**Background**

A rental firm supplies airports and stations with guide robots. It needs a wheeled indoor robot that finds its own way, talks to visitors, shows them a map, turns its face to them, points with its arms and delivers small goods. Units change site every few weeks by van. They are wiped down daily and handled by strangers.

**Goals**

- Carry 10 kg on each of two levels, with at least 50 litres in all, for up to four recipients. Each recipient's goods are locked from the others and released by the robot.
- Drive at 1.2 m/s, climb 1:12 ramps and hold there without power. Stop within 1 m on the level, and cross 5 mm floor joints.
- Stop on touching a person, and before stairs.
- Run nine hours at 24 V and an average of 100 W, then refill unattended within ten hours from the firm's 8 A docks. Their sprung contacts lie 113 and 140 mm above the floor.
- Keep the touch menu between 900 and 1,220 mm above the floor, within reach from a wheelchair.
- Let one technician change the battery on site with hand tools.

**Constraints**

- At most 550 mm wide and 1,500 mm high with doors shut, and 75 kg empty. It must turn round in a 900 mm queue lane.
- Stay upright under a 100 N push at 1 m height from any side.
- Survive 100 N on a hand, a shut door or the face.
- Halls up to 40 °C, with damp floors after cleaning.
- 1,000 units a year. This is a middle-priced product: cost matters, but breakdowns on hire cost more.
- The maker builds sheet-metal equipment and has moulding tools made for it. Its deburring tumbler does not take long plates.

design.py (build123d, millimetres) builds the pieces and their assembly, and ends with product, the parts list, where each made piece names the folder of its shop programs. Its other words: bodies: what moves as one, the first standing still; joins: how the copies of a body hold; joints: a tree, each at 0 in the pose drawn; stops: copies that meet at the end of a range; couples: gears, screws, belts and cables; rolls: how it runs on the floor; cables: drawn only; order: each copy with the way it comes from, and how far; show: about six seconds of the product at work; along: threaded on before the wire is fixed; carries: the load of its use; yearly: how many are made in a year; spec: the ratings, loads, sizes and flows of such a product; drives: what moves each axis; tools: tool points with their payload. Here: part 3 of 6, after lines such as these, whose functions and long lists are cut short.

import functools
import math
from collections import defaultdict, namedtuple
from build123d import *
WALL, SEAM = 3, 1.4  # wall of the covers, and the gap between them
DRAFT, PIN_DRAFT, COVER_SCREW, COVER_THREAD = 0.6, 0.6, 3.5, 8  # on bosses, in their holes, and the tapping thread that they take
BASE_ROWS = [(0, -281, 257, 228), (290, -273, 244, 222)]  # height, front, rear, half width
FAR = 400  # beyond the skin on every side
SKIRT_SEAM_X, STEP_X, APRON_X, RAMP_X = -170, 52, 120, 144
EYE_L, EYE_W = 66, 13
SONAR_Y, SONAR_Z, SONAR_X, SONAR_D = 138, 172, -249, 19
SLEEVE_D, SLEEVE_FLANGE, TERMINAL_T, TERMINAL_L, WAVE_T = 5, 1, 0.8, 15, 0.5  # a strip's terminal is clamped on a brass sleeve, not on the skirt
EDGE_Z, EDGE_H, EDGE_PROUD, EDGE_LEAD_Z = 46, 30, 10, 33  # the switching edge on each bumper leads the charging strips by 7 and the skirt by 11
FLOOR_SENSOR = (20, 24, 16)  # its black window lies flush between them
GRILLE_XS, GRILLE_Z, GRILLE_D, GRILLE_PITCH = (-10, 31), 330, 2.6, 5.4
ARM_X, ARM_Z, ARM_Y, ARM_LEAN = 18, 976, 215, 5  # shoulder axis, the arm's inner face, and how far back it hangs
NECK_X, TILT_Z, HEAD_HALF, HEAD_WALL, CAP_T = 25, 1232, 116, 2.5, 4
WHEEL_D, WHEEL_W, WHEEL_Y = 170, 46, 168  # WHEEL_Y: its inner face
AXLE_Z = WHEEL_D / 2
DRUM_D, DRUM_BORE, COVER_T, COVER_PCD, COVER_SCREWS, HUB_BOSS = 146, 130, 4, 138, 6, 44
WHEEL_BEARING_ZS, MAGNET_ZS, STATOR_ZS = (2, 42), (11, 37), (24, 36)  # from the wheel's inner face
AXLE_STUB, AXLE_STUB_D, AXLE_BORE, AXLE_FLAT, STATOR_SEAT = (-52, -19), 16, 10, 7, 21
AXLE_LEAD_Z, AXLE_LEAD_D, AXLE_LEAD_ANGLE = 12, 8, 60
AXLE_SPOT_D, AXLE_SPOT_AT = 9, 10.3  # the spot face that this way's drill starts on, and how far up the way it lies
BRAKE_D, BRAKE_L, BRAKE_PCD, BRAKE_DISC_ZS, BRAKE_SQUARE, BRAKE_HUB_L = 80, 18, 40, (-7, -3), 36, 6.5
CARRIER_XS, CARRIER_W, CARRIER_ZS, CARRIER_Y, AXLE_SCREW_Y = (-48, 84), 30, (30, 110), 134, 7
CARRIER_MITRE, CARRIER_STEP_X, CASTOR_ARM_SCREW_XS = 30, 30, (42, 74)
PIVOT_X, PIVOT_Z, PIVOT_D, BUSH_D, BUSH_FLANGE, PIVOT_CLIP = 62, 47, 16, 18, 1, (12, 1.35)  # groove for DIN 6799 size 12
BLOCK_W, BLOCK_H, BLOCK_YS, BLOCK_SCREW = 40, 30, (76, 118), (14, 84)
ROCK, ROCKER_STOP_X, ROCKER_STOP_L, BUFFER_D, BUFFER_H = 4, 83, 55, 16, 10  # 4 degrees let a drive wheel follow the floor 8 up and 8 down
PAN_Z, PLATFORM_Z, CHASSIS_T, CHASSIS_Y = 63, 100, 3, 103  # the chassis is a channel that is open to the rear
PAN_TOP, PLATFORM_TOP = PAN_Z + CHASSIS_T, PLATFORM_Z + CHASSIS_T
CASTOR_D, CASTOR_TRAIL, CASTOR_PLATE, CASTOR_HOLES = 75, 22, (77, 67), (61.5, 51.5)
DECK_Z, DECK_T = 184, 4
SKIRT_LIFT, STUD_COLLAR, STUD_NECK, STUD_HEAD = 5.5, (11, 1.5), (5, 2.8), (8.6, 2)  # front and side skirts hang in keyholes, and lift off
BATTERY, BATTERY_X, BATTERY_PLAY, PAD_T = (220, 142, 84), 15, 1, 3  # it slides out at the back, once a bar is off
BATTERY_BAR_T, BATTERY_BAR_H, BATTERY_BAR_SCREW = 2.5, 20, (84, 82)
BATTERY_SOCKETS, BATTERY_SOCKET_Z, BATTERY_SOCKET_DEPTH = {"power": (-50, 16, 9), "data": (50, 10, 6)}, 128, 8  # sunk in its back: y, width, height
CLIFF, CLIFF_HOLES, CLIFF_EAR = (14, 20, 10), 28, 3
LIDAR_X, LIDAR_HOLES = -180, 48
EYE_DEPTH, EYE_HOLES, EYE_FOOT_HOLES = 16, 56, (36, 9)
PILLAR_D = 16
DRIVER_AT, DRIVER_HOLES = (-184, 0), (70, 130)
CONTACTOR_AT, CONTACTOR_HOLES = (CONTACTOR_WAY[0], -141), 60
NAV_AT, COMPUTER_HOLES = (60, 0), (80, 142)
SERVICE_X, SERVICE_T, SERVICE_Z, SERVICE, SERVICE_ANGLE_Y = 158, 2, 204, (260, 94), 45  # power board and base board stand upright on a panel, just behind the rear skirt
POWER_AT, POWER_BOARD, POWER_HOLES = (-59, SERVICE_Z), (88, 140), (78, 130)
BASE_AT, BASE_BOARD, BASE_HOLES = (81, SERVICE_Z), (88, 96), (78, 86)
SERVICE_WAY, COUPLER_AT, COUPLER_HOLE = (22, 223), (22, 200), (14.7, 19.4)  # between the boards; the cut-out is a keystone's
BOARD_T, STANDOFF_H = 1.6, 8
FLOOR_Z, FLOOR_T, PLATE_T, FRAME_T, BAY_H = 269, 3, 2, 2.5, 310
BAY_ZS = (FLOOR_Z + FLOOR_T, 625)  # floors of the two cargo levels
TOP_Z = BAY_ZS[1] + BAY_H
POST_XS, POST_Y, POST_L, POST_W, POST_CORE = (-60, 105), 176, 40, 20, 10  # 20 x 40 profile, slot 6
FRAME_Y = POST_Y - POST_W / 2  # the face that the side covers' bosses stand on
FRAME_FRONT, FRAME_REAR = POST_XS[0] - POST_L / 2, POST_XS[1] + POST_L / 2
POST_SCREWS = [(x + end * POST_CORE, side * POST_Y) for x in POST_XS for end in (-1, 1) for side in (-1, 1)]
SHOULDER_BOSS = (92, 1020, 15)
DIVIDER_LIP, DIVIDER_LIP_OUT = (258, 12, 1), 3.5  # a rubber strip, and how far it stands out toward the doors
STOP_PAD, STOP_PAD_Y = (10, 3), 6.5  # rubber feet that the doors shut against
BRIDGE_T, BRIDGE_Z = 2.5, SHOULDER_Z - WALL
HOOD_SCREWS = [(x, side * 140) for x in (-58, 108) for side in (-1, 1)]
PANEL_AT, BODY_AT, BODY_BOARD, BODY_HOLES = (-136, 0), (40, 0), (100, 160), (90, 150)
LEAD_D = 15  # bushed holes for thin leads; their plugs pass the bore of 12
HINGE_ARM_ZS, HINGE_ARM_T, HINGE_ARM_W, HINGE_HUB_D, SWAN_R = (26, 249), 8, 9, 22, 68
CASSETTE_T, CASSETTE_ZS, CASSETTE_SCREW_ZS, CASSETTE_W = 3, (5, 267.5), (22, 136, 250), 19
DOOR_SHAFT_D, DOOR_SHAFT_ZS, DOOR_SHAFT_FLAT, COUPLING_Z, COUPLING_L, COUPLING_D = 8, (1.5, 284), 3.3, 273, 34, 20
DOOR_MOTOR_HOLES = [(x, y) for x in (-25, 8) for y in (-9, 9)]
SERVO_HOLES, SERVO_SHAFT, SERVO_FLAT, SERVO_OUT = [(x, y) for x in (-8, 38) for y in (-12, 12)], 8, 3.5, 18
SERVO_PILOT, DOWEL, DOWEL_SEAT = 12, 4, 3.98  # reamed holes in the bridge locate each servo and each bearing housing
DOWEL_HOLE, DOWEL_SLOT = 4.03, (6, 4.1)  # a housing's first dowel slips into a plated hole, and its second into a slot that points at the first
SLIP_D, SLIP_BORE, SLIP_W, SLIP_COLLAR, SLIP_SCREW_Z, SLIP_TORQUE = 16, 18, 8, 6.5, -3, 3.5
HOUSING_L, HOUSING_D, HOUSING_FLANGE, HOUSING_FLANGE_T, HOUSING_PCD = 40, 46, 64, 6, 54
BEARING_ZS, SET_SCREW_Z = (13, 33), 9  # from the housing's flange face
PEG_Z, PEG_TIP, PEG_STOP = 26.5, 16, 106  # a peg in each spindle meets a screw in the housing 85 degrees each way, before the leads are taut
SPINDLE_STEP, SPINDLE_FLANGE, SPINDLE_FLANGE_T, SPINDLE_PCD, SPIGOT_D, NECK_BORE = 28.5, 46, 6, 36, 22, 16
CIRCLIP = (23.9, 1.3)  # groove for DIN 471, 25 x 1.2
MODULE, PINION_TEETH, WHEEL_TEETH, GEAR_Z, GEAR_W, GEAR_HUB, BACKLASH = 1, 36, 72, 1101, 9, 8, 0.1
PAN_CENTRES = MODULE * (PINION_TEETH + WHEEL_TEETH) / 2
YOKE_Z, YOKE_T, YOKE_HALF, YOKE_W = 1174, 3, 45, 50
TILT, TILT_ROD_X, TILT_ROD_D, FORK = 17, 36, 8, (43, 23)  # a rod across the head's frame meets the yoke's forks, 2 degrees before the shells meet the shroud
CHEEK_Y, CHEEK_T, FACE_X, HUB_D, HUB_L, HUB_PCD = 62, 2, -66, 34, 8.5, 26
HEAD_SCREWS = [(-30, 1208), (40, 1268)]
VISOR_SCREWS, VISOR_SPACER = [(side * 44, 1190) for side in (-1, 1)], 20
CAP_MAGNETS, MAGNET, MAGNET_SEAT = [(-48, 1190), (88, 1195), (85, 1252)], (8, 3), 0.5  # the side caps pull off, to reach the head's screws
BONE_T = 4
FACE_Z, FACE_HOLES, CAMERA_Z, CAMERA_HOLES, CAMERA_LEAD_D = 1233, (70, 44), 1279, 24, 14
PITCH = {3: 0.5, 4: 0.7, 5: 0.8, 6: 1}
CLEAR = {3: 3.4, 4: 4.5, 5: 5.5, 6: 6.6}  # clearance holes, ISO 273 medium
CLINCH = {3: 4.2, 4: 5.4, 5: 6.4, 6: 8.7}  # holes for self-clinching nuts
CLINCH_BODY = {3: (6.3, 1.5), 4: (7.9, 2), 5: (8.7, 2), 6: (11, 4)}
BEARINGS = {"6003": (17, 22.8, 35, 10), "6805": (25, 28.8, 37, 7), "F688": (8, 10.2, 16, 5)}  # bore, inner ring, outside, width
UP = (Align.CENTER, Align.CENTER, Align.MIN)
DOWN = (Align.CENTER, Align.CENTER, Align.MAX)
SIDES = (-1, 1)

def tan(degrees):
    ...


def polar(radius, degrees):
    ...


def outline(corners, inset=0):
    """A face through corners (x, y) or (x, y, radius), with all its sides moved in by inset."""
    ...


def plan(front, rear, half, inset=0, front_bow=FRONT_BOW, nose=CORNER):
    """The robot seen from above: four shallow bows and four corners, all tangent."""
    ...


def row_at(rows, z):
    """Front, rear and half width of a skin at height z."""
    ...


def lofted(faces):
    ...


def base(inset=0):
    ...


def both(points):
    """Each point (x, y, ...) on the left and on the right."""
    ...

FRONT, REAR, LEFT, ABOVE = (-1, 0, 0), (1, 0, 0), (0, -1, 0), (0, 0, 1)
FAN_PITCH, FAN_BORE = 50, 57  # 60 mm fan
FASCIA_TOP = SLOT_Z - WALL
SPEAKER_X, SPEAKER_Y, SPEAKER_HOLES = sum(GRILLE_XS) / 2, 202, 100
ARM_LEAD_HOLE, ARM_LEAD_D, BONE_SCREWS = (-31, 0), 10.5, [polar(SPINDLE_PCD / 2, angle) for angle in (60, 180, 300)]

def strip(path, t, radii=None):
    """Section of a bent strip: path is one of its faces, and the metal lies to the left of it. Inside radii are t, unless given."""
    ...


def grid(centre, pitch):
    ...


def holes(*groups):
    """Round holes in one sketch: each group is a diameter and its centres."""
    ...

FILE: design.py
def shoulder_place(side):
    """On the outer face of the bridge's leg: z along the shoulder axis, x up the arm."""
    return Location(Plane((ARM_X, side * FRAME_Y, ARM_Z), x_dir=(-tan(ARM_LEAN), 0, 1), z_dir=(0, side, 0)))


HOUSING_SCREWS = [polar(HOUSING_PCD / 2, angle) for angle in (60, 120, 240, 300)]
HOUSING_DOWELS = [(end * HOUSING_PCD / 2, 0) for end in SIDES]
ARM_LEAD_AT = (ARM_X - 44, ARM_Z + 40)  # through the bridge's legs


def make_bridge():
    """Stands on the posts; its legs carry the shoulders and its top the neck."""
    foot, leg, top = TOP_Z + PLATE_T, FRAME_Y - BRIDGE_T, BRIDGE_Z - BRIDGE_T
    on_leg = lambda points: [tuple((shoulder_place(1) * Pos(x, y)).position)[::2] for x, y in points]
    (neck_slot, neck_hole), (leg_slot, leg_hole) = [(NECK_X + x, y) for x, y in HOUSING_DOWELS], on_leg(HOUSING_DOWELS)
    with BuildPart() as bridge:
        with BuildSketch(Plane.YZ.offset(FRAME_FRONT)):
            add(strip([(-POST_Y - 10, foot), (-leg, foot), (-leg, top), (leg, top), (leg, foot), (POST_Y + 10, foot)], BRIDGE_T, [2] * 4))
        extrude(amount=FRAME_REAR - FRAME_FRONT)
        with BuildSketch():
            add(holes((CLEAR[5], POST_SCREWS), (CLINCH[4], HOOD_SCREWS), (SPINDLE_STEP + 4, [(NECK_X, 0)]), (CLEAR[4], [(NECK_X + x, y) for x, y in HOUSING_SCREWS]),
                      (DOWEL_HOLE, [neck_hole]), (SERVO_PILOT, [(NECK_X + PAN_CENTRES, 0)]), (CLEAR[3], [(NECK_X + PAN_CENTRES + x, y) for x, y in SERVO_HOLES])))
            with Locations(neck_slot):
                SlotOverall(*DOWEL_SLOT)
            with Locations(*both([(NECK_X, 92)])):
                RectangleRounded(130, 60, 12)
        extrude(amount=BRIDGE_Z, mode=Mode.SUBTRACT)
        with BuildSketch(Plane.XZ):
            add(holes((SERVO_PILOT, [(ARM_X, ARM_Z)]), (DOWEL_HOLE, [leg_hole]), (LEAD_D, [ARM_LEAD_AT]),
                      (CLEAR[4], on_leg(HOUSING_SCREWS) + [SHOULDER_BOSS]), (CLEAR[3], on_leg(SERVO_HOLES))))
            with Locations(leg_slot):
                SlotOverall(*DOWEL_SLOT, rotation=90 + ARM_LEAN)
            with Locations((ARM_X, ARM_Z + 70)):  # a key reaches the shoulder's set screw through here
                RectangleRounded(50, 36, 8)
        extrude(amount=FAR, both=True, mode=Mode.SUBTRACT)
    return bridge.part


SPINDLE_SCREWS = [polar(SPINDLE_PCD / 2, angle) for angle in (0, 120, 240)]

HUB_SCREWS = [polar(HUB_PCD / 2, angle) for angle in (60, 180, 300)]


def make_arm_bone():
    """Bonded into an arm's inner shell, it takes a pull on the arm to the spindle, and cools the LED tape."""
    half = [(-25.5, 14, 4), (-15, 14, 4), (-15, 43, 8), (20, 56, 40), (138, 53, 8), (138, 31, 5), (370, 10, 6)]
    with BuildPart() as bone:
        with BuildSketch():
            add(outline(half + [(x, -y, r) for x, y, r in half[::-1]]))
            add(holes((CLEAR[4], BONE_SCREWS)), mode=Mode.SUBTRACT)
        extrude(amount=BONE_T)
    return bone.part


def make_yoke():
    """On the neck's flange: the left arm carries the tilt servo, the right one a bearing, and each ends the nod with a fork."""
    axis, (tip, half) = TILT_Z - YOKE_Z, FORK
    jaw = lambda side, r: Vector(0, axis) + Vector(*polar(r, 180 + side * TILT)) + Vector(*polar(TILT_ROD_D / 2, 180 + side * (TILT + 90)))
    with BuildPart() as yoke:
        with BuildSketch(Plane.YZ):
            add(strip([(-YOKE_HALF, axis + 46), (-YOKE_HALF, 0), (YOKE_HALF, 0), (YOKE_HALF, axis + half)], YOKE_T))
        extrude(amount=YOKE_W / 2, both=True)
        fillet([e for e in yoke.edges().filter_by(Axis.Y) if e.center().Z > axis], 8)
        with BuildSketch(Plane.XZ.offset(YOKE_HALF - YOKE_T), Plane.XZ.offset(-YOKE_HALF)):
            add(outline([(0, axis - half), (0, axis + half), (-tip, axis + half, 3), (-tip, axis - half, 3)]))
        extrude(amount=YOKE_T)
        with BuildSketch(Plane.XZ):
            add(outline([(*tuple(jaw(side, r))[:2], 2) for side, r in ((-1, 2 * tip), (-1, TILT_ROD_X - 6), (1, TILT_ROD_X - 6), (1, 2 * tip))]))
        extrude(amount=YOKE_HALF, both=True, mode=Mode.SUBTRACT)
        with BuildSketch():
            add(holes((CLEAR[4], [(y, x) for x, y in SPINDLE_SCREWS]), (SPIGOT_D + 0.3, [(0, 0)])))
        extrude(amount=YOKE_T, mode=Mode.SUBTRACT)
        with BuildSketch(Plane.XZ):
            add(holes((SERVO_PILOT, [(0, axis)]), (CLEAR[3], [(y, axis + x) for x, y in SERVO_HOLES])))
        extrude(amount=YOKE_HALF, mode=Mode.SUBTRACT)
        with BuildSketch(Plane.XZ):
            add(holes((BEARINGS["F688"][2], [(0, axis)])))
        extrude(amount=-YOKE_HALF, mode=Mode.SUBTRACT)
    return yoke.part


def make_head_frame():
    """Nods with the head: display, camera and visor on its front, the shells on its cheeks. Its origin is on the tilt axis."""
    front, rear, half = FACE_X - NECK_X, 26, CHEEK_Y + CHEEK_T
    low, high = VISOR_SCREWS[0][1] - 9 - TILT_Z, CAMERA_Z + 11 - TILT_Z
    around_axis = [(y, x) for x, y in HUB_SCREWS]
    with BuildPart() as frame:
        with BuildSketch(Plane.XY.offset(low)):
            add(strip([(rear, half), (front, half), (front, -half), (rear, -half)], CHEEK_T))
        extrude(amount=high - low)
        with BuildSketch(Plane.XZ):
            add(outline([(front - 1, low), (front + 20, low), (rear, low + 30, 12), (rear, high, 12), (front - 1, high)]))
            add(holes((CLINCH[4], [(x - NECK_X, z - TILT_Z) for x, z in HEAD_SCREWS]), (10.4, [(0, 0)]), (CLEAR[4], [(-TILT_ROD_X, 0)])), mode=Mode.SUBTRACT)
        extrude(amount=half, both=True, mode=Mode.INTERSECT)
        for side, d in ((-1, CLEAR[3]), (1, CLINCH[3])):
            with BuildSketch(Plane.XZ):
                add(holes((d, around_axis)))
            extrude(amount=-side * half, mode=Mode.SUBTRACT)
        with BuildSketch(Plane.YZ):
            add(holes((CLEAR[3], grid((0, FACE_Z - TILT_Z), FACE_HOLES) + [(side * CAMERA_HOLES / 2, CAMERA_Z - TILT_Z) for side in SIDES]),
                      (CLEAR[4], [(y, z - TILT_Z) for y, z in VISOR_SCREWS]), (20, [(0, FACE_Z - TILT_Z)]), (CAMERA_LEAD_D, [(0, CAMERA_Z - TILT_Z)])))
        extrude(amount=front, mode=Mode.SUBTRACT)
    return frame.part


# ================================================================ turned, milled and sawn pieces
LEAD_IN, TAP_ROOM = 0.5, 3
Turned = namedtuple("Turned", "outside inside", defaults=((),))  # each a list of (diameter, from z, to z); inside, a gap is solid metal


def flank(steps, hand):
    """The corners (radius, z) of an outside (hand 1) or a bore (-1), with a lead-in on every edge that stands out."""
    points = []
    for k, (d, z0, z1) in enumerate(steps):
        r = d / 2
        for z, way, other in ((z0, 1, steps[k - 1] if k else None), (z1, -1, steps[k + 1] if k + 1 < len(steps) else None)):
            step = hand * (d - other[0]) / 2 if other else 1
            size = min(LEAD_IN, step / 2)
            points += [(r - hand * size, z), (r, z + way * size)][::way] if step > 0.4 else [(r, z)]
    return points


def turned(shape):
    z0, z1 = shape.outside[0][1], shape.outside[-1][2]
    through = shape.inside and all(a[2] == b[1] for a, b in zip(shape.inside, shape.inside[1:])) and (shape.inside[0][1], shape.inside[-1][2]) == (z0, z1)
    with BuildPart() as body:
        with BuildSketch(Plane.XZ):
            Polygon(*flank(shape.outside, 1), *(flank(shape.inside, -1)[::-1] if through else [(0, z1), (0, z0)]), align=None)
            for d, a, b in () if through else shape.inside:  # blind holes end in the drill's point; a tapped one is drilled deeper
                mouth, floor, way = (a, b, 1) if a == z0 else (b, a, -1)
                core, end = (d - PITCH[d], floor + way * TAP_ROOM) if d in PITCH else (d, floor)
                corners = [(0, mouth), (d / 2 + LEAD_IN, mouth), (d / 2, mouth + way * LEAD_IN), (d / 2, floor), (core / 2, floor), (core / 2, end), (0, end + way * core / 2 * tan(20))]
                Polygon(*dict.fromkeys(corners), align=None, mode=Mode.SUBTRACT)
        revolve()
    return body.part


def steps(start, *lengths):
    """Diameters that follow each other from start: each is (diameter, where it ends)."""
    return [(d, z0, z1) for (d, z1), z0 in zip(lengths, [start] + [z for _, z in lengths])]


def ring(outer, inner, z0, z1):
    return Pos(0, 0, z0) * Solid.extrude(Face(Wire.make_circle(outer / 2), [Wire.make_circle(inner / 2)]), (0, 0, z1 - z0))


def radial(z, way=(1, 0, 0)):
    return Plane((0, 0, z), z_dir=way)


BORE_6003, RING_6003, SEAT_6003, WIDTH_6003 = BEARINGS["6003"]
BORE_6805, _, SEAT_6805, WIDTH_6805 = BEARINGS["6805"]
HUB_SEAT, HOUSING_SEAT = SEAT_6003 - 0.02, SEAT_6805 - 0.02  # N7
AXLE_JOURNAL = BORE_6003 + 0.01  # k5
SPINDLE_JOURNAL = BORE_6805 - 0.02  # slides through both bearings, with retaining compound, so nothing is pressed through their balls
DRUM_END = WHEEL_BEARING_ZS[1] + WIDTH_6003
COVER_END = WHEEL_BEARING_ZS[0] + WIDTH_6003
COVER_HOLES = [polar(COVER_PCD / 2, k * 360 / COVER_SCREWS) for k in range(COVER_SCREWS)]
DRUM = Turned(steps(COVER_T, (DRUM_D, WHEEL_W), (HUB_BOSS, DRUM_END + 2.5)),
              steps(COVER_T, (DRUM_BORE, MAGNET_ZS[1]), (DRUM_BORE - 8, WHEEL_BEARING_ZS[1]), (HUB_SEAT, DRUM_END), (SEAT_6003 - 6, DRUM_END + 2.5)))
COVER = Turned(steps(-BRAKE_HUB_L, (HUB_BOSS, 0), (DRUM_D - 1, COVER_T), (DRUM_BORE - 0.05, COVER_T + 2), (HUB_BOSS, COVER_END)),
               steps(-BRAKE_HUB_L, (SEAT_6003 - 6, WHEEL_BEARING_ZS[0]), (HUB_SEAT, COVER_END)))
BRAKE_SCREWS, BRAKE_FLATS_L = [polar(BRAKE_PCD / 2, 45 + 90 * k) for k in range(4)], BRAKE_HUB_L - 1
AXLE_LEAD = Pos(0, 0, AXLE_LEAD_Z) * Rot(0, AXLE_LEAD_ANGLE, 0)
AXLE = Turned(steps(AXLE_STUB[0], (AXLE_STUB_D - 0.04, AXLE_STUB[1]), (AXLE_JOURNAL, COVER_END), (RING_6003, STATOR_ZS[0]), (STATOR_SEAT + 0.04, WHEEL_BEARING_ZS[1]), (AXLE_JOURNAL, DRUM_END)),
              [(AXLE_BORE, AXLE_STUB[0], AXLE_LEAD_Z + 4)])
AXLE_FLATS, STATOR_FLATS, STATOR_FLAT = [(AXLE_STUB[0] + 4, AXLE_STUB[1] - 3)], [(STATOR_ZS[0], WHEEL_BEARING_ZS[1] + 1)], 9.5


def make_wheel_drum():
    with BuildPart() as drum:
        add(turned(DRUM))
        with Locations(*[(x, y, COVER_T) for x, y in COVER_HOLES]):
            Cylinder(2, 10, align=UP, mode=Mode.SUBTRACT)
            Cylinder(3.3 / 2, 13, align=UP, mode=Mode.SUBTRACT)
    return drum.part


def make_wheel_cover():
    """Its square hub turns the brake's disc."""
    with BuildPart() as cover:
        add(turned(COVER))
        with BuildSketch(Plane.XY.offset(-BRAKE_HUB_L)):
            Circle(HUB_BOSS)
            Rectangle(BRAKE_SQUARE, BRAKE_SQUARE, mode=Mode.SUBTRACT)
        extrude(amount=BRAKE_FLATS_L, mode=Mode.SUBTRACT)
        with Locations(*COVER_HOLES):
            Cylinder(CLEAR[4] / 2, COVER_T, align=UP, mode=Mode.SUBTRACT)
    return cover.part


def flats(spans, height):
    """What is milled off a shaft to leave flats that look toward +x."""
    return [Solid.make_box(10, 30, z1 - z0, Plane((height, -15, z0))) for z0, z1 in spans]


def make_wheel_axle():
    """Stands still, with a flat in the stator and one in the carrier; the motor's lead leaves through it."""
    with BuildPart() as axle:
        add(turned(AXLE))
        add(flats(AXLE_FLATS, AXLE_FLAT) + flats(STATOR_FLATS, STATOR_FLAT), mode=Mode.SUBTRACT)
        with Locations(AXLE_LEAD):
            Cylinder(AXLE_LEAD_D / 2, RING_6003, align=UP, mode=Mode.SUBTRACT)
            with Locations((0, 0, AXLE_SPOT_AT)):
                Cylinder(AXLE_SPOT_D / 2, RING_6003, align=UP, mode=Mode.SUBTRACT)
    return axle.part


ARM_TAP = 18


@functools.cache
def make_carrier():
    """The front half of a rocker; its origin lies on the floor, in its middle plane."""
    (front, rear), (low, high) = CARRIER_XS, CARRIER_ZS
    with BuildPart() as carrier:
        with BuildSketch(Plane.XZ):
            Polygon((front + (high - low) * tan(CARRIER_MITRE), low), (rear, low), (rear, PLATFORM_Z), (CARRIER_STEP_X, PLATFORM_Z), (CARRIER_STEP_X, high), (front, high), align=None)
            add(holes((AXLE_STUB_D, [(0, AXLE_Z)]), (BUSH_D, [(PIVOT_X, PIVOT_Z)])), mode=Mode.SUBTRACT)
        extrude(amount=CARRIER_W / 2, both=True)
        chamfer(carrier.edges().filter_by(GeomType.CIRCLE), LEAD_IN)
        with Locations(*[(x, 0, AXLE_Z + z) for x, z in BRAKE_SCREWS]):
            Cylinder(CLEAR[4] / 2, CARRIER_W, rotation=(90, 0, 0), mode=Mode.SUBTRACT)
        with Locations(*[(0, side * AXLE_SCREW_Y, AXLE_Z) for side in SIDES]):  # set screws on the axle's flat
            Cylinder(3, high - AXLE_Z, align=UP, mode=Mode.SUBTRACT)
        with Locations(*[(x, 0, PLATFORM_Z) for x in CASTOR_ARM_SCREW_XS]):
            Cylinder(3, ARM_TAP, align=DOWN, mode=Mode.SUBTRACT)
            Cylinder(2.5, ARM_TAP + TAP_ROOM, align=DOWN, mode=Mode.SUBTRACT)
    return carrier.part


BLOCK_L = BLOCK_YS[1] - BLOCK_YS[0]


@functools.cache
def make_pivot_block():
    """Holds the rockers' shaft under the chassis; its origin lies on the shaft's axis, in its outer face."""
    with BuildPart() as block:
        with BuildSketch(Plane.XZ):
            with Locations((0, PAN_Z - PIVOT_Z - BLOCK_H / 2)):
                Rectangle(BLOCK_W, BLOCK_H)
            Circle(PIVOT_D / 2, mode=Mode.SUBTRACT)
        extrude(amount=BLOCK_L)
        chamfer(block.edges().filter_by(GeomType.CIRCLE), LEAD_IN)
        with Locations(*[(end * BLOCK_SCREW[0], BLOCK_SCREW[1] - BLOCK_YS[1]) for end in SIDES]):
            Cylinder(CLEAR[6] / 2, 2 * BLOCK_H, mode=Mode.SUBTRACT)
        with Locations((0, -BLOCK_L / 2)):  # set screw
            Cylinder(3, BLOCK_W / 2, rotation=(0, 90, 0), align=UP, mode=Mode.SUBTRACT)
    return block.part


PIVOT_GROOVE = CARRIER_Y + CARRIER_W / 2 + BUSH_FLANGE + 0.2
PIVOT_SHAFT = Turned(steps(-PIVOT_GROOVE - 5, (PIVOT_D - 0.05, PIVOT_GROOVE + 5)))
PIVOT_GROOVES = [-PIVOT_GROOVE - PIVOT_CLIP[1], PIVOT_GROOVE]


def make_pivot_shaft():
    with BuildPart() as shaft:
        add(turned(PIVOT_SHAFT))
        add([ring(PIVOT_D + 1, PIVOT_CLIP[0], z, z + PIVOT_CLIP[1]) for z in PIVOT_GROOVES], mode=Mode.SUBTRACT)
    return shaft.part


def tapped_ends(length, depth=14, d=6):
    return [(d, 0, depth), (d, length - depth, length)]


PILLAR_L, TILT_ROD_L = FLOOR_Z - DECK_Z - DECK_T, 2 * CHEEK_Y
SLOT_PILLAR = Turned(steps(0, (PILLAR_D, PILLAR_L)), tapped_ends(PILLAR_L))
ROCKER_STOP = Turned(steps(0, (BUFFER_D, ROCKER_STOP_L)), tapped_ends(ROCKER_STOP_L))
TILT_ROD = Turned(steps(0, (TILT_ROD_D, TILT_ROD_L)), tapped_ends(TILT_ROD_L, 10, 4))


@functools.cache
def make_slot_pillar():
    return turned(SLOT_PILLAR)


@functools.cache
def make_rocker_stop():
    return turned(ROCKER_STOP)


def make_tilt_rod():
    return turned(TILT_ROD)


POST_H, POST_TAP, SLOT_LIP, SLOT_DEPTH = TOP_Z - BAY_ZS[0], 14, 1.8, 6.2
POST_SLOTS = [Pos(x, side * POST_W / 2) * Rot(0, 0, 90 * side) for x in (-POST_CORE, POST_CORE) for side in SIDES] + [Pos(end * POST_L / 2, 0) * Rot(0, 0, 90 - 90 * end) for end in SIDES]


def post_section():
    slot = [(1, 3.1), (-SLOT_LIP, 3.1), (-SLOT_LIP, 5.5), (-3.3, 5.5), (-SLOT_DEPTH, 2.6)]
    with BuildSketch() as section:
        RectangleRounded(POST_L, POST_W, 1.5)
        with Locations(*POST_SLOTS):
            add(outline(slot + [(x, -y) for x, y in slot[::-1]]), mode=Mode.SUBTRACT)
        add(outline([(-2.8, -8.2), (2.8, -8.2), (2.8, -6), (6.1, -2.6), (6.1, 2.6), (2.8, 6), (2.8, 8.2), (-2.8, 8.2), (-2.8, 6), (-6.1, 2.6), (-6.1, -2.6), (-2.8, -6)]), mode=Mode.SUBTRACT)
        add(holes((4.2, [(end * POST_CORE, 0) for end in SIDES])), mode=Mode.SUBTRACT)
    return section.face()


@functools.cache
def make_post():
    with BuildPart() as post:
        extrude(post_section(), POST_H, dir=ABOVE)
        with Locations(*[(end * POST_CORE, 0, z) for end in SIDES for z in (0, POST_H - POST_TAP)]):
            Cylinder(2.5, POST_TAP, align=UP, mode=Mode.SUBTRACT)
    return post.part


F688_FLANGE, E_CLIP = 1.1, (6, 0.75)  # groove for DIN 6799 size 6
DOOR_SHAFT = Turned(steps(DOOR_SHAFT_ZS[0], (DOOR_SHAFT_D - 0.04, DOOR_SHAFT_ZS[1])))
DOOR_SHAFT_GROOVES = [CASSETTE_ZS[1] + F688_FLANGE - BEARINGS["F688"][3] - E_CLIP[1], CASSETTE_ZS[1] + F688_FLANGE]  # the top bearing locates the shaft; retaining compound fixes it in the lower one, wherever the bends put that
DOOR_SHAFT_FLATS = [(z - 5, z + 5) for z in HINGE_ARM_ZS] + [(COUPLING_Z + 1, DOOR_SHAFT_ZS[1] + 1)]


@functools.cache
def make_door_shaft():
    with BuildPart() as shaft:
        add(turned(DOOR_SHAFT))
        add([ring(DOOR_SHAFT_D + 1, E_CLIP[0], z, z + E_CLIP[1]) for z in DOOR_SHAFT_GROOVES], mode=Mode.SUBTRACT)
        add(flats(DOOR_SHAFT_FLATS, DOOR_SHAFT_FLAT), mode=Mode.SUBTRACT)
    return shaft.part


HOUSING = Turned(steps(0, (HOUSING_FLANGE, HOUSING_FLANGE_T), (HOUSING_D, HOUSING_L)),
                 steps(0, (HOUSING_SEAT, BEARING_ZS[0] + WIDTH_6805), (SEAT_6805 - 4, BEARING_ZS[1]), (HOUSING_SEAT, HOUSING_L)))
KEY_HOLE, SPINDLE_KEY_HOLE = 5, 4.2
PEG_STOPS = [radial(PEG_Z, (*polar(1, side * PEG_STOP), 0)) for side in SIDES]


@functools.cache
def make_bearing_housing():
    """One size serves the neck and both shoulders."""
    with BuildPart() as housing:
        add(turned(HOUSING))
        with Locations(*HOUSING_SCREWS):
            Cylinder(2, HOUSING_FLANGE_T, align=UP, mode=Mode.SUBTRACT)
        with Locations(*HOUSING_DOWELS):
            Cylinder(DOWEL_SEAT / 2, HOUSING_FLANGE_T, align=UP, mode=Mode.SUBTRACT)
        with Locations(radial(SET_SCREW_Z), radial(PEG_Z)):  # ways to the slip hub's set screw and for the spindle's peg
            Cylinder(KEY_HOLE / 2, HOUSING_D, align=UP, mode=Mode.SUBTRACT)
        with Locations(*PEG_STOPS):
            Cylinder(3, HOUSING_D, align=UP, mode=Mode.SUBTRACT)
    return housing.part


SHOULDER_END, SHOULDER_SLIP_Z, SHOULDER_BORE = ARM_Y - FRAME_Y, SET_SCREW_Z - SLIP_SCREW_Z, 8
SHOULDER_SPINDLE = Turned(steps(3, (SPINDLE_JOURNAL, HOUSING_L), (SPINDLE_STEP, SHOULDER_END - SPINDLE_FLANGE_T), (SPINDLE_FLANGE, SHOULDER_END), (SPIGOT_D, SHOULDER_END + 2)),
                          steps(3, (SLIP_BORE, SHOULDER_SLIP_Z + SLIP_W + 0.5), (SHOULDER_BORE, SHOULDER_END + 2)))
SHOULDER_GROOVE = BEARING_ZS[0] - CIRCLIP[1]


def make_shoulder_spindle():
    with BuildPart() as spindle:
        add(turned(SHOULDER_SPINDLE))
        add(ring(BORE_6805 + 1, CIRCLIP[0], SHOULDER_GROOVE, BEARING_ZS[0]), mode=Mode.SUBTRACT)
        with Locations(*[(x, y, SHOULDER_END) for x, y in SPINDLE_SCREWS]):
            Cylinder(2, SPINDLE_FLANGE_T, align=DOWN, mode=Mode.SUBTRACT)
        for z, d in ((SET_SCREW_Z, SPINDLE_KEY_HOLE), (PEG_Z, DOWEL_SEAT)):
            with Locations(radial(z)):
                Cylinder(d / 2, BORE_6805, align=UP, mode=Mode.SUBTRACT)
    return spindle.part


NECK_Z = BRIDGE_Z - BRIDGE_T  # the neck's housing hangs under the bridge from here
NECK_END, NECK_GROOVE = YOKE_Z - NECK_Z, -HOUSING_L - CIRCLIP[1]
NECK_SPINDLE = Turned(steps(-HOUSING_L - 5, (SPINDLE_JOURNAL, -BEARING_ZS[0]), (SPINDLE_STEP - 0.04, GEAR_Z + GEAR_W - NECK_Z), (34, NECK_END - SPINDLE_FLANGE_T), (SPINDLE_FLANGE, NECK_END), (SPIGOT_D, NECK_END + 2)),
                      steps(-HOUSING_L - 5, (NECK_BORE, NECK_END + 2)))


def make_neck_spindle():
    """Hollow, for the head's leads."""
    with BuildPart() as spindle:
        add(turned(NECK_SPINDLE))
        add(ring(BORE_6805 + 1, CIRCLIP[0], NECK_GROOVE, -HOUSING_L), mode=Mode.SUBTRACT)
        with Locations(*[(y, x, NECK_END) for x, y in SPINDLE_SCREWS]):
            Cylinder(2, SPINDLE_FLANGE_T, align=DOWN, mode=Mode.SUBTRACT)
        with Locations(radial(GEAR_Z - GEAR_HUB / 2 - NECK_Z)):  # the pan wheel's two cross screws
            Cylinder(2, SPINDLE_STEP, mode=Mode.SUBTRACT)
        with Locations(radial(-PEG_Z, FRONT)):
            Cylinder(DOWEL_SEAT / 2, BORE_6805, align=UP, mode=Mode.SUBTRACT)
    return spindle.part


def tooth_gap(teeth):
    """The gap between two involute teeth of 20 degrees, on the x axis."""
    pitch = MODULE * teeth / 2
    root, base_r = pitch - 1.25 * MODULE, pitch * math.cos(math.radians(20))
    roll = lambda r: math.degrees(math.sqrt(r * r / base_r**2 - 1) - math.acos(base_r / r)) if r > base_r else 0
    half = lambda r: math.degrees((math.pi * MODULE / 2 + BACKLASH) / (2 * pitch)) + roll(r) - roll(pitch)
    left, right = [[Vector(*polar(r, side * half(r))) for r in (root, pitch, pitch + 1.2 * MODULE)] for side in SIDES]
    return Face(Wire([Edge.make_three_point_arc(*left), Edge.make_line(left[2], right[2]), Edge.make_three_point_arc(*right[::-1]), Edge.make_line(right[0], left[0])]))


def gear(blank, teeth):
    with BuildPart() as wheel:
        add(turned(blank))
        with BuildSketch():
            with PolarLocations(0, teeth):
                add(tooth_gap(teeth))
        extrude(amount=GEAR_W, mode=Mode.SUBTRACT)
    return wheel.part


WHEEL_HUB_D, WHEEL_HOLE = 42, 4.1
PAN_WHEEL = Turned(steps(-GEAR_HUB, (WHEEL_HUB_D, 0), (MODULE * (WHEEL_TEETH + 2), GEAR_W)), steps(-GEAR_HUB, (SPINDLE_STEP, GEAR_W)))
PAN_PINION = Turned(steps(0, (MODULE * (PINION_TEETH + 2), GEAR_W)), steps(0, (SLIP_BORE, GEAR_W)))


def make_pan_wheel():
    """Two screws go through its hub into the spindle."""
    with BuildPart() as wheel:
        add(gear(PAN_WHEEL, WHEEL_TEETH))
        with Locations(radial(-GEAR_HUB / 2)):
            Cylinder(WHEEL_HOLE / 2, 2 * WHEEL_HUB_D, mode=Mode.SUBTRACT)
    return wheel.part


def make_pan_pinion():
    """Pressed over the tolerance ring of its slip hub."""
    return gear(PAN_PINION, PINION_TEETH)


SLIP_HUB = Turned(steps(-SLIP_COLLAR, (SLIP_BORE - 0.2, 0), (SLIP_D, SLIP_W)), steps(-SLIP_COLLAR, (SERVO_SHAFT, SLIP_W)))


@functools.cache
def make_slip_hub():
    """A set screw holds it on the flat of a servo's shaft; the tolerance ring sits against its collar."""
    with BuildPart() as hub:
        add(turned(SLIP_HUB))
        with Locations(radial(SLIP_SCREW_Z)):
            Cylinder(2, SLIP_BORE, align=UP, mode=Mode.SUBTRACT)
    return hub.part


TILT_HUB = Turned(steps(-HUB_L, (HUB_D, 0)), steps(-HUB_L, (SLIP_BORE, 0)))
PIVOT_IN = CHEEK_Y + CHEEK_T - YOKE_HALF - F688_FLANGE
TILT_PIVOT = Turned(steps(-PIVOT_IN - 6, (7.98, -PIVOT_IN), (10.2, 0), (HUB_D, 3)))


def make_tilt_hub():
    with BuildPart() as hub:
        add(turned(TILT_HUB))
        with Locations(*HUB_SCREWS):
            Cylinder(1.5, HUB_L, align=DOWN, mode=Mode.SUBTRACT)
    return hub.part


def make_tilt_pivot():
    with BuildPart() as pivot:
        add(turned(TILT_PIVOT))
        with Locations(*HUB_SCREWS):
            Cylinder(CLEAR[3] / 2, 3, align=UP, mode=Mode.SUBTRACT)
    return pivot.part


def bare_board(size, pitch):
    with BuildPart() as board:
        with BuildSketch():
            RectangleRounded(*size, 2)
            add(holes((3.2, grid((0, 0), pitch))), mode=Mode.SUBTRACT)
        extrude(amount=BOARD_T)
    return board.part


def make_power_board():
    return bare_board(POWER_BOARD, POWER_HOLES)


def make_base_board():
    return bare_board(BASE_BOARD, BASE_HOLES)


def make_body_board():
    return bare_board(BODY_BOARD, BODY_HOLES)


# ================================================================ bought parts
KEY = {3: 2, 4: 2.5, 5: 3, 6: 4}  # hexagon sockets of button heads


@functools.cache
def button_screw(d, length):  # ISO 7380
    r, h = {3: 2.85, 4: 3.8, 5: 4.75, 6: 5.25}[d], 0.55 * d
    with BuildPart() as screw:
        with BuildSketch(Plane.XZ):
            with BuildLine():
                Polyline((0.4 * d, h), (0, h), (0, -length), (0.38 * d, -length), (d / 2, 0.12 * d - length), (d / 2, 0), (r, 0), (r, 0.15 * h))
                RadiusArc((r, 0.15 * h), (0.4 * d, h), -1.15 * d)
            make_face()
        revolve()
        with BuildSketch(Plane.XY.offset(h)):
            RegularPolygon(KEY[d] / 2, 6, major_radius=False)
        extrude(amount=-0.6 * h, mode=Mode.SUBTRACT)
    return screw.part


@functools.cache
def tapping_screw(d, length):  # pan head, cross recess
    r, h = 0.95 * d, 0.83 * d
    with BuildPart() as screw:
        with BuildSketch(Plane.XZ):
            Polygon((0, h), (0, -length), (0.1 * d, -length), (d / 2, 0.8 * d - length), (d / 2, 0), (r, 0), (r, 0.58 * h), (0.65 * r, h), align=None)
        revolve()
        with BuildSketch(Plane.XY.offset(h)):
            Rectangle(d, 0.2 * d)
            Rectangle(0.2 * d, d)
        extrude(amount=-0.5 * h, mode=Mode.SUBTRACT)
    return screw.part


@functools.cache
def set_screw(d, length):  # ISO 4026
    with BuildPart() as screw:
        Cylinder(d / 2, length, align=DOWN)
        chamfer(screw.faces().sort_by(Axis.Z)[0].edges(), 0.12 * d)
        with BuildSketch():
            RegularPolygon(d / 4, 6, major_radius=False)
        extrude(amount=-0.39 * length, mode=Mode.SUBTRACT)
    return screw.part


@functools.cache
def tube(outer, inner, z0, z1, flange=None):
    """A plain ring; flange is (diameter, from z, to z)."""
    with BuildPart() as part:
        add(ring(outer, inner, z0, z1))
        if flange:
            add(ring(flange[0], inner, *flange[1:]))
    return part.part


def clinch_nut(d):
    body, height = CLINCH_BODY[d]
    return tube(CLINCH[d], d, -0.9, height, (body, 0, height))


def cable_bush(hole):
    """Rubber, 3% larger than its hole."""
    return tube(1.03 * hole, hole - 3, -5, 1.5, (hole + 3, 0, 1.5))


@functools.cache
def inner_ring(name):
    bore, over, _, width = BEARINGS[name]
    with BuildPart() as race:
        add(ring(over, bore, 0, width))
        chamfer(race.edges().filter_by(GeomType.CIRCLE).group_by(SortBy.RADIUS)[0], 0.3)
    return race.part


@functools.cache
def outer_ring(name):
    _, over, seat, width = BEARINGS[name]
    with BuildPart() as race:
        add(ring(seat, over + 0.4, 0, width))
        chamfer(race.edges().filter_by(GeomType.CIRCLE).group_by(SortBy.RADIUS)[-1], 0.3)
        if name == "F688":
            add(ring(seat + 2, seat - 1, 0, F688_FLANGE))
    return race.part


@functools.cache
def make_circlip():  # DIN 471, 25 x 1.2
    r = CIRCLIP[0] / 2
    with BuildPart() as clip:
        with BuildSketch():
            with Locations((0, 0.6)):
                Circle(r + 2.4)
            with Locations((0, -r - 1)):
                RectangleRounded(12.2, 5.6, 1)
            add(holes((2 * r, [(0, 0)]), (2, [(side * 4.1, -r - 1.7) for side in SIDES])), mode=Mode.SUBTRACT)
            Rectangle(4.2, 2 * r, align=(Align.CENTER, Align.MAX), mode=Mode.SUBTRACT)
        extrude(amount=1.2)
    return clip.part


@functools.cache
def e_clip(groove, outside, t, gap):  # DIN 6799
    with BuildPart() as clip:
        with BuildSketch():
            Circle(outside / 2)
            Circle(groove / 2, mode=Mode.SUBTRACT)
            Rectangle(outside, gap, align=(Align.MIN, Align.CENTER), mode=Mode.SUBTRACT)
        extrude(amount=t)
    return clip.part


def spacer_bore(length):
    return min(length - 2, 8)


@functools.cache
def spacer(length):
    """Its stud cuts its own thread in a cover's boss."""
    with BuildPart() as part:
        with BuildSketch():
            RegularPolygon(7 / 2, 6, major_radius=False)
        extrude(amount=length)
        Cylinder(COVER_SCREW / 2, length + COVER_THREAD, align=UP)
        Cylinder(2, spacer_bore(length), align=UP, mode=Mode.SUBTRACT)
    return part.part


@functools.cache
def make_skirt_stud():
    with BuildPart() as stud:
        z = -COVER_THREAD
        for d, length in ((COVER_SCREW, COVER_THREAD), STUD_COLLAR, STUD_NECK, STUD_HEAD):
            with Locations((0, 0, z)):
                Cylinder(d / 2, length, align=UP)
            z += length
        with BuildSketch(Plane.XY.offset(z)):
            RegularPolygon(KEY[4] / 2, 6, major_radius=False)
        extrude(amount=-STUD_HEAD[1], mode=Mode.SUBTRACT)
    return stud.part


@functools.cache
def make_buffer():
    with BuildPart() as buffer:
        Cylinder(BUFFER_D / 2, BUFFER_H, align=DOWN)
        fillet(buffer.faces().sort_by(Axis.Z)[0].edges(), 4)
        Cylinder(3, 10, align=UP)
    return buffer.part


@functools.cache
def make_slot_nut():
    """Under the lips of a slot; z = 0 is the profile's face, and the slot runs along x."""
    with BuildPart() as nut:
        with BuildSketch(Plane.YZ):
            side = [(2.9, -0.8), (2.9, -SLOT_LIP), (5, -SLOT_LIP), (5, -3.3), (3.2, -5.1)]
            Polygon(*side, *[(-y, z) for y, z in side[::-1]], align=None)
        extrude(amount=8, both=True)
        Cylinder(2.5, 12, mode=Mode.SUBTRACT)
        with Locations((5.5, 0, 1.5 - SLOT_DEPTH)):  # the sprung ball that keeps it where it is put
            Sphere(1.5)
    return nut.part


@functools.cache
def make_board_standoff():
    with BuildPart() as standoff:
        with BuildSketch():
            RegularPolygon(5.5 / 2, 6, major_radius=False)
        extrude(amount=STANDOFF_H)
        Cylinder(1.5, 6, align=DOWN)
        with Locations((0, 0, STANDOFF_H)):
            Cylinder(1.5, 6, align=DOWN, mode=Mode.SUBTRACT)
    return standoff.part


def make_tyre():
    with BuildPart() as tyre:
        with BuildSketch(Plane.XZ):
            add(outline([(DRUM_D / 2, 0), (WHEEL_D / 2, 0, 7), (WHEEL_D / 2, WHEEL_W, 7), (DRUM_D / 2, WHEEL_W)]))
            with Locations(*[(WHEEL_D / 2, WHEEL_W / 2 + side * 7) for side in SIDES]):  # tread grooves
                Rectangle(4, 3, mode=Mode.SUBTRACT)
        revolve()
    return tyre.part


def make_stator():
    """27 wound teeth on a hub, with the board of the Hall sensors and the encoder's reader."""
    middle, (z0, z1) = sum(MAGNET_ZS) / 2, STATOR_ZS
    with BuildPart() as stator:
        add(ring(32, STATOR_SEAT, z0, z1))
        chamfer(stator.edges().filter_by(GeomType.CIRCLE).group_by(SortBy.RADIUS)[0], 0.3)
        with Locations((STATOR_FLAT + 0.02, 0, z0)):  # its bore has a flat
            Box(3, 12, z1 - z0, align=(Align.MIN, Align.CENTER, Align.MIN))
        add(ring(70, 30, middle - 2, middle + 2))
        with BuildSketch(Plane.XY.offset(middle)):
            Circle(41)
            Circle(34, mode=Mode.SUBTRACT)
            with PolarLocations(57, 27):  # pole shoes
                Rectangle(3, 11)
        extrude(amount=12, both=True)
        with Locations((0, 0, middle)):
            with PolarLocations(48, 27):  # windings
                Box(16, 8.6, 31)
        with Locations((-30.5, 0, middle)):
            Box(6, 16, middle - 7, align=DOWN)
    return stator.part


def make_magnet_ring():
    with BuildPart() as rotor:
        with BuildSketch(Plane.XY.offset(MAGNET_ZS[0])):
            Circle(DRUM_BORE / 2 - 0.03)
            Circle(59.5, mode=Mode.SUBTRACT)
            with PolarLocations(60, 30):  # gaps between the 30 magnets
                Rectangle(4, 1.2, mode=Mode.SUBTRACT)
        extrude(amount=MAGNET_ZS[1] - MAGNET_ZS[0])
    return rotor.part


@functools.cache
def make_brake():
    back, (low, high) = AXLE_STUB[1], BRAKE_DISC_ZS
    with BuildPart() as brake:
        add(ring(BRAKE_D, BORE_6003 + 0.1, back, low - 2.5))  # the magnet is centred on the axle
        add([ring(BRAKE_D - 1, HUB_BOSS + 4, z0, z1) for z0, z1 in ((low - 2.5, low), (high, back + BRAKE_L))])
        with Locations((0, 0, low)):
            with PolarLocations(BRAKE_D / 2 - 4, 3):
                Cylinder(3, high - low, align=UP)
        with Locations(*[(x, y, back) for x, y in BRAKE_SCREWS]):
            Cylinder(2, 7, align=UP, mode=Mode.SUBTRACT)
    return brake.part


@functools.cache
def make_brake_disc():
    low, high = BRAKE_DISC_ZS
    with BuildPart() as disc:
        with BuildSketch(Plane.XY.offset(low + 0.1)):
            Circle(BRAKE_D / 2 - 8)
            RectangleRounded(BRAKE_SQUARE + 0.1, BRAKE_SQUARE + 0.1, 4, mode=Mode.SUBTRACT)
        extrude(amount=high - low - 0.2)
    return disc.part


def switching_edge(end):
    rows = [(EDGE_Z + rise * EDGE_H / 2, proud) for rise, proud in ((-1, 1.5), (0, EDGE_PROUD), (1, 1.5))]
    with BuildPart() as edge:
        add(lofted(Pos(0, 0, z) * plan(*row_at(BASE_ROWS, z), -proud) for z, proud in rows))
        add(base(), mode=Mode.SUBTRACT)
        split(bisect_by=Plane((end * (RAMP_X + 6), 0, 0), z_dir=(end, 0, 0)))
    return edge.part


@functools.cache
def make_cliff_sensor():
    with BuildPart() as sensor:
        with BuildSketch():
            SlotCenterToCenter(CLIFF_HOLES, 8, rotation=90)
            add(holes((CLEAR[3], both([(0, CLIFF_HOLES / 2)]))), mode=Mode.SUBTRACT)
        extrude(amount=CLIFF_EAR)
        Box(*CLIFF, align=UP)
        with Locations(*both([(0, 2.5, CLIFF[2])])):  # its two lenses
            Cylinder(2, 1, mode=Mode.SUBTRACT)
    return sensor.part


def make_floor_sensor():
    width, height, depth = FLOOR_SENSOR
    with BuildPart() as sensor:
        with BuildSketch():
            RectangleRounded(width, height, 3)
        extrude(amount=-depth)
        with BuildSketch(Plane.XY.offset(-WALL - 0.6)):  # its flange lies behind the waist band
            RectangleRounded(width + 6, height + 4, 3)
        extrude(amount=-1.5)
    return sensor.part


def make_coupler():
    """A keystone module, with a socket at each end."""
    width, height = COUPLER_HOLE
    with BuildPart() as coupler:
        Box(width - 0.2, height - 0.2, 32)
        with Locations((0, 0, 0.7), (0, 0, -SERVICE_T - 0.7)):  # its latches
            Box(10, height + 0.8, 1.3)
        with Locations((0, 0, 16), (0, 0, -16)):
            Box(11.9, 8.4, 4, mode=Mode.SUBTRACT)
    return coupler.part


RELEASE_L, RELEASE_TRAVEL = 33, 2.5


def make_release_body():
    with BuildPart() as body:
        Cylinder(9, 2, align=UP)
        chamfer(body.edges().sort_by(Axis.Z)[-1], 0.8)
        Cylinder(8, 15, align=DOWN)
        Cylinder(7, 26, align=DOWN)
        Box(8, 0.5, RELEASE_L, align=DOWN)  # its tabs
        with Locations((0, 0, -0.6 - RELEASE_TRAVEL)):
            Cylinder(6.1, 9, align=UP, mode=Mode.SUBTRACT)
    return body.part


def make_release_button():
    with BuildPart() as button:
        with Locations((0, 0, -0.5)):
            Cylinder(6, 2.8, align=UP)
    return button.part


def make_release_nut():
    with BuildPart() as nut:
        with BuildSketch():
            RegularPolygon(9, 6, major_radius=False)
            Circle(8.04, mode=Mode.SUBTRACT)
        extrude(amount=-3)
    return nut.part


@functools.cache
def make_ring_terminal():
    with BuildPart() as terminal:
        with BuildSketch():
            Circle(3.3)
            Rectangle(TERMINAL_L - 6, 3.6, align=(Align.MIN, Align.CENTER))
            Circle(1.6, mode=Mode.SUBTRACT)
        extrude(amount=TERMINAL_T)
        with Locations(Plane((TERMINAL_L, 0, 2.2), z_dir=FRONT)):  # its crimp barrel
            Cylinder(2.1, 10, align=UP)
    return terminal.part

@functools.cache
def make_tolerance_ring():
    """A split strip with waves that are squeezed between hub and bore."""
    with BuildPart() as band_ring:
        add(ring(SLIP_D + 0.6, SLIP_D - 0.04, 0, SLIP_W))
        with BuildSketch(Plane.XY.offset(1)):
            with PolarLocations(SLIP_D / 2 + 0.2, 15):
                Ellipse((SLIP_BORE - SLIP_D) / 2 - 0.17, 1.2)
            Circle(SLIP_D / 2 + 0.1, mode=Mode.SUBTRACT)
        extrude(amount=SLIP_W - 2)
        Box(SLIP_BORE, 0.5, SLIP_W, align=(Align.MAX, Align.CENTER, Align.MIN), mode=Mode.SUBTRACT)
    return band_ring.part


@functools.cache
def dowel(length):  # ISO 2338; the shoulders' pegs are hardened, ISO 8734
    with BuildPart() as pin:
        Cylinder(DOWEL / 2, length, align=UP)
        chamfer(pin.edges().filter_by(GeomType.CIRCLE), 0.4)
    return pin.part


CASTOR_PLATE_T, CASTOR_RACE = 2.5, 9
CASTOR_AXLE = (CASTOR_TRAIL, 0, CASTOR_D / 2 - PLATFORM_Z)


@functools.cache
def make_castor_plate():
    with BuildPart() as plate:
        with BuildSketch():
            RectangleRounded(*CASTOR_PLATE, 6)
            add(holes((CLEAR[6], grid((0, 0), CASTOR_HOLES))), mode=Mode.SUBTRACT)
        extrude(amount=-CASTOR_PLATE_T)
        Cylinder(22, CASTOR_PLATE_T + 4, align=DOWN)  # upper ball race
        Cylinder(5, CASTOR_PLATE_T + CASTOR_RACE + 3, align=DOWN)  # king pin, riveted under the fork
        with Locations((0, 0, -CASTOR_PLATE_T - CASTOR_RACE - 2.6)):
            Cylinder(7.5, 2, align=DOWN)
    return plate.part


@functools.cache
def make_castor_fork():
    top = -CASTOR_PLATE_T - CASTOR_RACE
    with BuildPart() as fork:
        with BuildSketch(Plane.YZ):
            add(strip([(18.5, -PLATFORM_Z), (18.5, top), (-18.5, top), (-18.5, -PLATFORM_Z)], 2.5))
        extrude(amount=CASTOR_D, both=True)
        with BuildSketch(Plane.XZ):
            add(outline([(-25, top + 1), (-25, top - 9), (CASTOR_TRAIL - 2, CASTOR_AXLE[2] - 13, 9), (CASTOR_TRAIL + 14, CASTOR_AXLE[2] - 4, 9), (25, top + 1)]))
        extrude(amount=CASTOR_D, both=True, mode=Mode.INTERSECT)
        with Locations((0, 0, top)):  # lower ball race
            Cone(25, 23, CASTOR_RACE - 4.05, align=UP)
            Cylinder(5.05, 3 * CASTOR_RACE, mode=Mode.SUBTRACT)
        with Locations(Location(CASTOR_AXLE, (90, 0, 0))):
            Cylinder(4, 43)
    return fork.part


@functools.cache
def make_castor_wheel():
    with BuildPart() as wheel:
        with BuildSketch(Plane.XY):
            half = [(4.05, 15.8), (9, 15.8), (9, 5), (27, 5), (27, 12.5), (CASTOR_D / 2, 12.5, 4)]
            add(outline(half + [(r, -y, *more) for r, y, *more in half[::-1]]))
        revolve(axis=Axis.Y)
    return wheel.part


def make_battery():
    with BuildPart() as battery:
        Box(*BATTERY, align=UP)
        fillet(battery.edges(), 3)
        with BuildSketch(Plane.YZ.offset(BATTERY[0] / 2)):  # an XT60 socket and one for RS485
            for y, width, height in BATTERY_SOCKETS.values():
                with Locations((y, BATTERY_SOCKET_Z - PAN_TOP)):
                    RectangleRounded(width, height, 1)
        extrude(amount=-BATTERY_SOCKET_DEPTH, mode=Mode.SUBTRACT)
    return battery.part


def make_battery_pad():
    with BuildPart() as pad:
        Box(BATTERY[1] - 22, BATTERY_BAR_H, PAD_T, align=UP)
    return pad.part


@functools.cache
def make_door_pad():
    with BuildPart() as pad:
        Cone(4.2, STOP_PAD[0] / 2, STOP_PAD[1], align=DOWN)
    return pad.part


@functools.cache
def make_divider_lip():
    """Its origin lies on the front edge of a divider."""
    with BuildPart() as lip:
        with Locations((0, DIVIDER_LIP[1] / 2 - DIVIDER_LIP_OUT)):
            Box(*DIVIDER_LIP, align=UP)
    return lip.part


@functools.cache
def make_cap_magnet():
    with BuildPart() as magnet:
        Cylinder(MAGNET[0] / 2, MAGNET[1], align=UP)
        chamfer(magnet.edges().filter_by(GeomType.CIRCLE), 0.15)
    return magnet.part


def finned_case(size, pitch, fins):
    """A unit in a ribbed case, with a mounting flange at each side."""
    with BuildPart() as case:
        with BuildSketch():
            RectangleRounded(size[0], pitch[1] + 12, 3)
            add(holes((CLEAR[4], grid((0, 0), pitch))), mode=Mode.SUBTRACT)
        extrude(amount=2)
        Box(*size, align=UP)
        with Locations((0, 0, size[2])):
            with GridLocations(0, size[1] / (fins + 1), 1, fins):
                Box(size[0], size[1] / (2 * fins), 6, align=DOWN, mode=Mode.SUBTRACT)
    return case.part


DRIVER, COMPUTER = (96, 116, 32), (100, 126, 36)


def make_motor_driver():
    return finned_case(DRIVER, DRIVER_HOLES, 9)


def make_computer():
    return finned_case(COMPUTER, COMPUTER_HOLES, 11)


CONTACTOR_H = 50


def make_contactor():
    with BuildPart() as contactor:
        with BuildSketch():
            SlotOverall(CONTACTOR_HOLES + 12, 14)
            add(holes((CLEAR[4], [(end * CONTACTOR_HOLES / 2, 0) for end in SIDES])), mode=Mode.SUBTRACT)
        extrude(amount=4)
        Cylinder(20, CONTACTOR_H - 6, align=UP)
        with Locations((0, -10), (0, 10)):  # main terminals
            Cylinder(4, CONTACTOR_H, align=UP)
    return contactor.part


def make_lidar():
    with BuildPart() as lidar:
        Box(60, 60, FASCIA_TOP - DECK_Z - DECK_T - 2, align=UP)
        fillet(lidar.edges().filter_by(Axis.Z), 4)
        Cylinder(30, 48, align=UP)
        with Locations((0, 0, 48)):  # its window
            Cone(29, 25, 22, align=UP)
        with Locations(*grid((0, 0), (LIDAR_HOLES, LIDAR_HOLES))):
            Cylinder(1.5, 6, align=UP, mode=Mode.SUBTRACT)
    return lidar.part


def make_depth_camera():
    with BuildPart() as camera:
        with BuildSketch():
            RectangleRounded(EYE_L, EYE_W, 5)
        extrude(amount=-7)
        with BuildSketch(Plane.XY.offset(-7)):
            RectangleRounded(EYE_L + 6, EYE_W + 3, 3)
        extrude(amount=7 - EYE_DEPTH)
        with GridLocations(22, 0, 3, 1):  # two lenses and the projector
            Cylinder(3, 1, mode=Mode.SUBTRACT)
        with Locations(*[(side * EYE_HOLES / 2, 0, -EYE_DEPTH) for side in SIDES]):
            Cylinder(1.5, 6, align=UP, mode=Mode.SUBTRACT)
    return camera.part


@functools.cache
def make_sonar():
    with BuildPart() as sonar:
        Cylinder(11, 2.5, align=UP)
        fillet(sonar.faces().sort_by(Axis.Z)[-1].edges(), 1.2)
        Cylinder(SONAR_D / 2 - 0.1, 18, align=DOWN)
    return sonar.part


def make_docking_eye():
    with BuildPart() as eye:
        Cylinder(2.45, 8, align=DOWN)
        fillet(eye.faces().sort_by(Axis.Z)[-1].edges(), 1)
    return eye.part


def make_main_switch():
    with BuildPart() as switch:
        Box(19, 12.7, 11, align=DOWN)
        Box(7.8, 4.8, 17.1, align=DOWN)
        Box(21, 15, 2, align=UP)
        with BuildSketch(Plane.XZ):
            Polygon((-8, 2), (8, 2), (8, 5), (0, 3.1), (-8, 3.1), align=None)
        extrude(amount=5, both=True)
    return switch.part


def make_charge_socket():  # GX20, with its flange behind the panel; shell, insert and pins in one
    with BuildPart() as socket:
        Cylinder(12, 2.5, align=DOWN)
        Cylinder(10, 8.5, align=DOWN)
        Box(12, 2.5, 13.5, align=DOWN)  # solder cups
        add(ring(20, 17, 0, 13))
    return socket.part


def make_socket_nut():
    with BuildPart() as nut:
        with BuildSketch(Plane.XY.offset(2)):
            RegularPolygon(11.5, 6, major_radius=False)
            Circle(10.04, mode=Mode.SUBTRACT)
        extrude(amount=2)
    return nut.part


STOP_TRAVEL = 5


def make_stop_body():
    with BuildPart() as body:
        Cylinder(29.5 / 2, 11, align=UP)
        Cylinder(11, 18, align=DOWN)
        Cylinder(7.05, 11, align=UP, mode=Mode.SUBTRACT)
    return body.part


def make_stop_head():
    with BuildPart() as mushroom:
        with BuildSketch(Plane.XZ):
            add(outline([(0, STOP_TRAVEL), (7, STOP_TRAVEL), (7, 20), (15, 20), (20, 29, 2), (20, 39, 6), (0, 39)]))
        revolve()
    return mushroom.part


def make_stop_contacts():
    with BuildPart() as contacts:
        with Locations((0, 0, -18)):
            Box(28, 38, 6, align=DOWN)
            with GridLocations(11, 0, 2, 1):
                Box(10, 38, 29, align=DOWN)
    return contacts.part


FAN_T, GUARD_T = 15, 1.6


def make_fan_frame():
    with BuildPart() as frame:
        with BuildSketch():
            RectangleRounded(60, 60, 4)
            add(holes((FAN_BORE, [(0, 0)]), (4.3, grid((0, 0), (FAN_PITCH, FAN_PITCH)))), mode=Mode.SUBTRACT)
        extrude(amount=-FAN_T)
        Cylinder(14.5, 2.4, align=DOWN)
        with PolarLocations(21, 3):  # struts
            Box(16, 3, 2.4, align=DOWN)
    return frame.part


def make_fan_guard():
    with BuildPart() as guard:
        with BuildSketch():
            for r in (23, 15, 7):
                Circle(r + GUARD_T / 2)
                Circle(r - GUARD_T / 2, mode=Mode.SUBTRACT)
            for turn in (45, 135):
                Rectangle(FAN_PITCH * math.sqrt(2), GUARD_T, rotation=turn)
            add(holes((7.8, grid((0, 0), (FAN_PITCH, FAN_PITCH)))))
            add(holes((4.6, grid((0, 0), (FAN_PITCH, FAN_PITCH)))), mode=Mode.SUBTRACT)
        extrude(amount=-GUARD_T)
    return guard.part


def make_fan_rotor():
    with BuildPart() as rotor:
        with Locations((0, 0, -8.5)):
            Cylinder(14.5, 12.2)
            with PolarLocations(20, 7):
                Box(14, 13, 0.9, rotation=(40, 0, 0))
    return rotor.part


def make_speaker_box():
    """Two 36 mm drivers in a sealed box."""
    with BuildPart() as box:
        with BuildSketch():
            SlotOverall(SPEAKER_HOLES + 9, 10)
            add(holes((CLEAR[3], [(side * SPEAKER_HOLES / 2, 0) for side in SIDES])), mode=Mode.SUBTRACT)
        extrude(amount=-2)
        with BuildSketch(Plane.XY.offset(11)):
            RectangleRounded(86, 44, 8)
        extrude(amount=-22)
        with Locations(*[(x - SPEAKER_X, 0, 8) for x in GRILLE_XS]):
            Cone(8, 18, 3, align=UP, mode=Mode.SUBTRACT)
    return box.part


@functools.cache
def make_door_motor():
    with BuildPart() as motor:
        with Locations((14.5 - 23, 0)):
            Box(46, 32, 25, align=DOWN)
        fillet(motor.edges().filter_by(Axis.Z), 3)
        Cylinder(5, 0.8, align=UP)
        with Locations(Plane((-31.5, 0, -12.5), z_dir=FRONT)):
            Cylinder(12.2, 31, align=UP)
            Cylinder(10, 40, align=UP)  # Hall encoder
        with Locations((0, 0, -22)):
            Cylinder(3.05, 25, align=UP, mode=Mode.SUBTRACT)
        with Locations(*DOOR_MOTOR_HOLES):
            Cylinder(1.5, 5, align=DOWN, mode=Mode.SUBTRACT)
    return motor.part


def d_shaft(d, flat, z0, z1, flat_from):
    with BuildPart() as shaft:
        with Locations((0, 0, z0)):
            Cylinder(d / 2, z1 - z0, align=UP)
        chamfer(shaft.faces().sort_by(Axis.Z)[-1].edges(), 0.4)
        add(flats([(flat_from, z1)], flat), mode=Mode.SUBTRACT)
    return shaft.part


@functools.cache
def make_door_motor_shaft():
    return d_shaft(6, 2.5, -22, 14, 3)


COUPLING_SCREWS = [(6, DOOR_SHAFT_FLAT), (COUPLING_L - 5, 2.5)]  # height of each, and of the flat that it bears on


@functools.cache
def make_slip_coupling():  # its clutch, which slips at 1.5 N m, and its Oldham disc, which takes 1 mm of offset, are drawn as one
    with BuildPart() as coupling:
        Cylinder(COUPLING_D / 2, COUPLING_L, align=UP)
        Cylinder(DOOR_SHAFT_D / 2, DOOR_SHAFT_ZS[1] - COUPLING_Z, align=UP, mode=Mode.SUBTRACT)
        with Locations((0, 0, COUPLING_L)):
            Cylinder(3.01, 10, align=DOWN, mode=Mode.SUBTRACT)
        ends = coupling.edges().filter_by(GeomType.CIRCLE).group_by(Axis.Z)
        chamfer(ends[0] + ends[-1], LEAD_IN)
        add([ring(COUPLING_D + 1, COUPLING_D - 2, z, z + 3) for z in (12, 20)], mode=Mode.SUBTRACT)
        with Locations(*[radial(z) for z, _ in COUPLING_SCREWS]):
            Cylinder(2, COUPLING_D / 2, align=UP, mode=Mode.SUBTRACT)
    return coupling.part
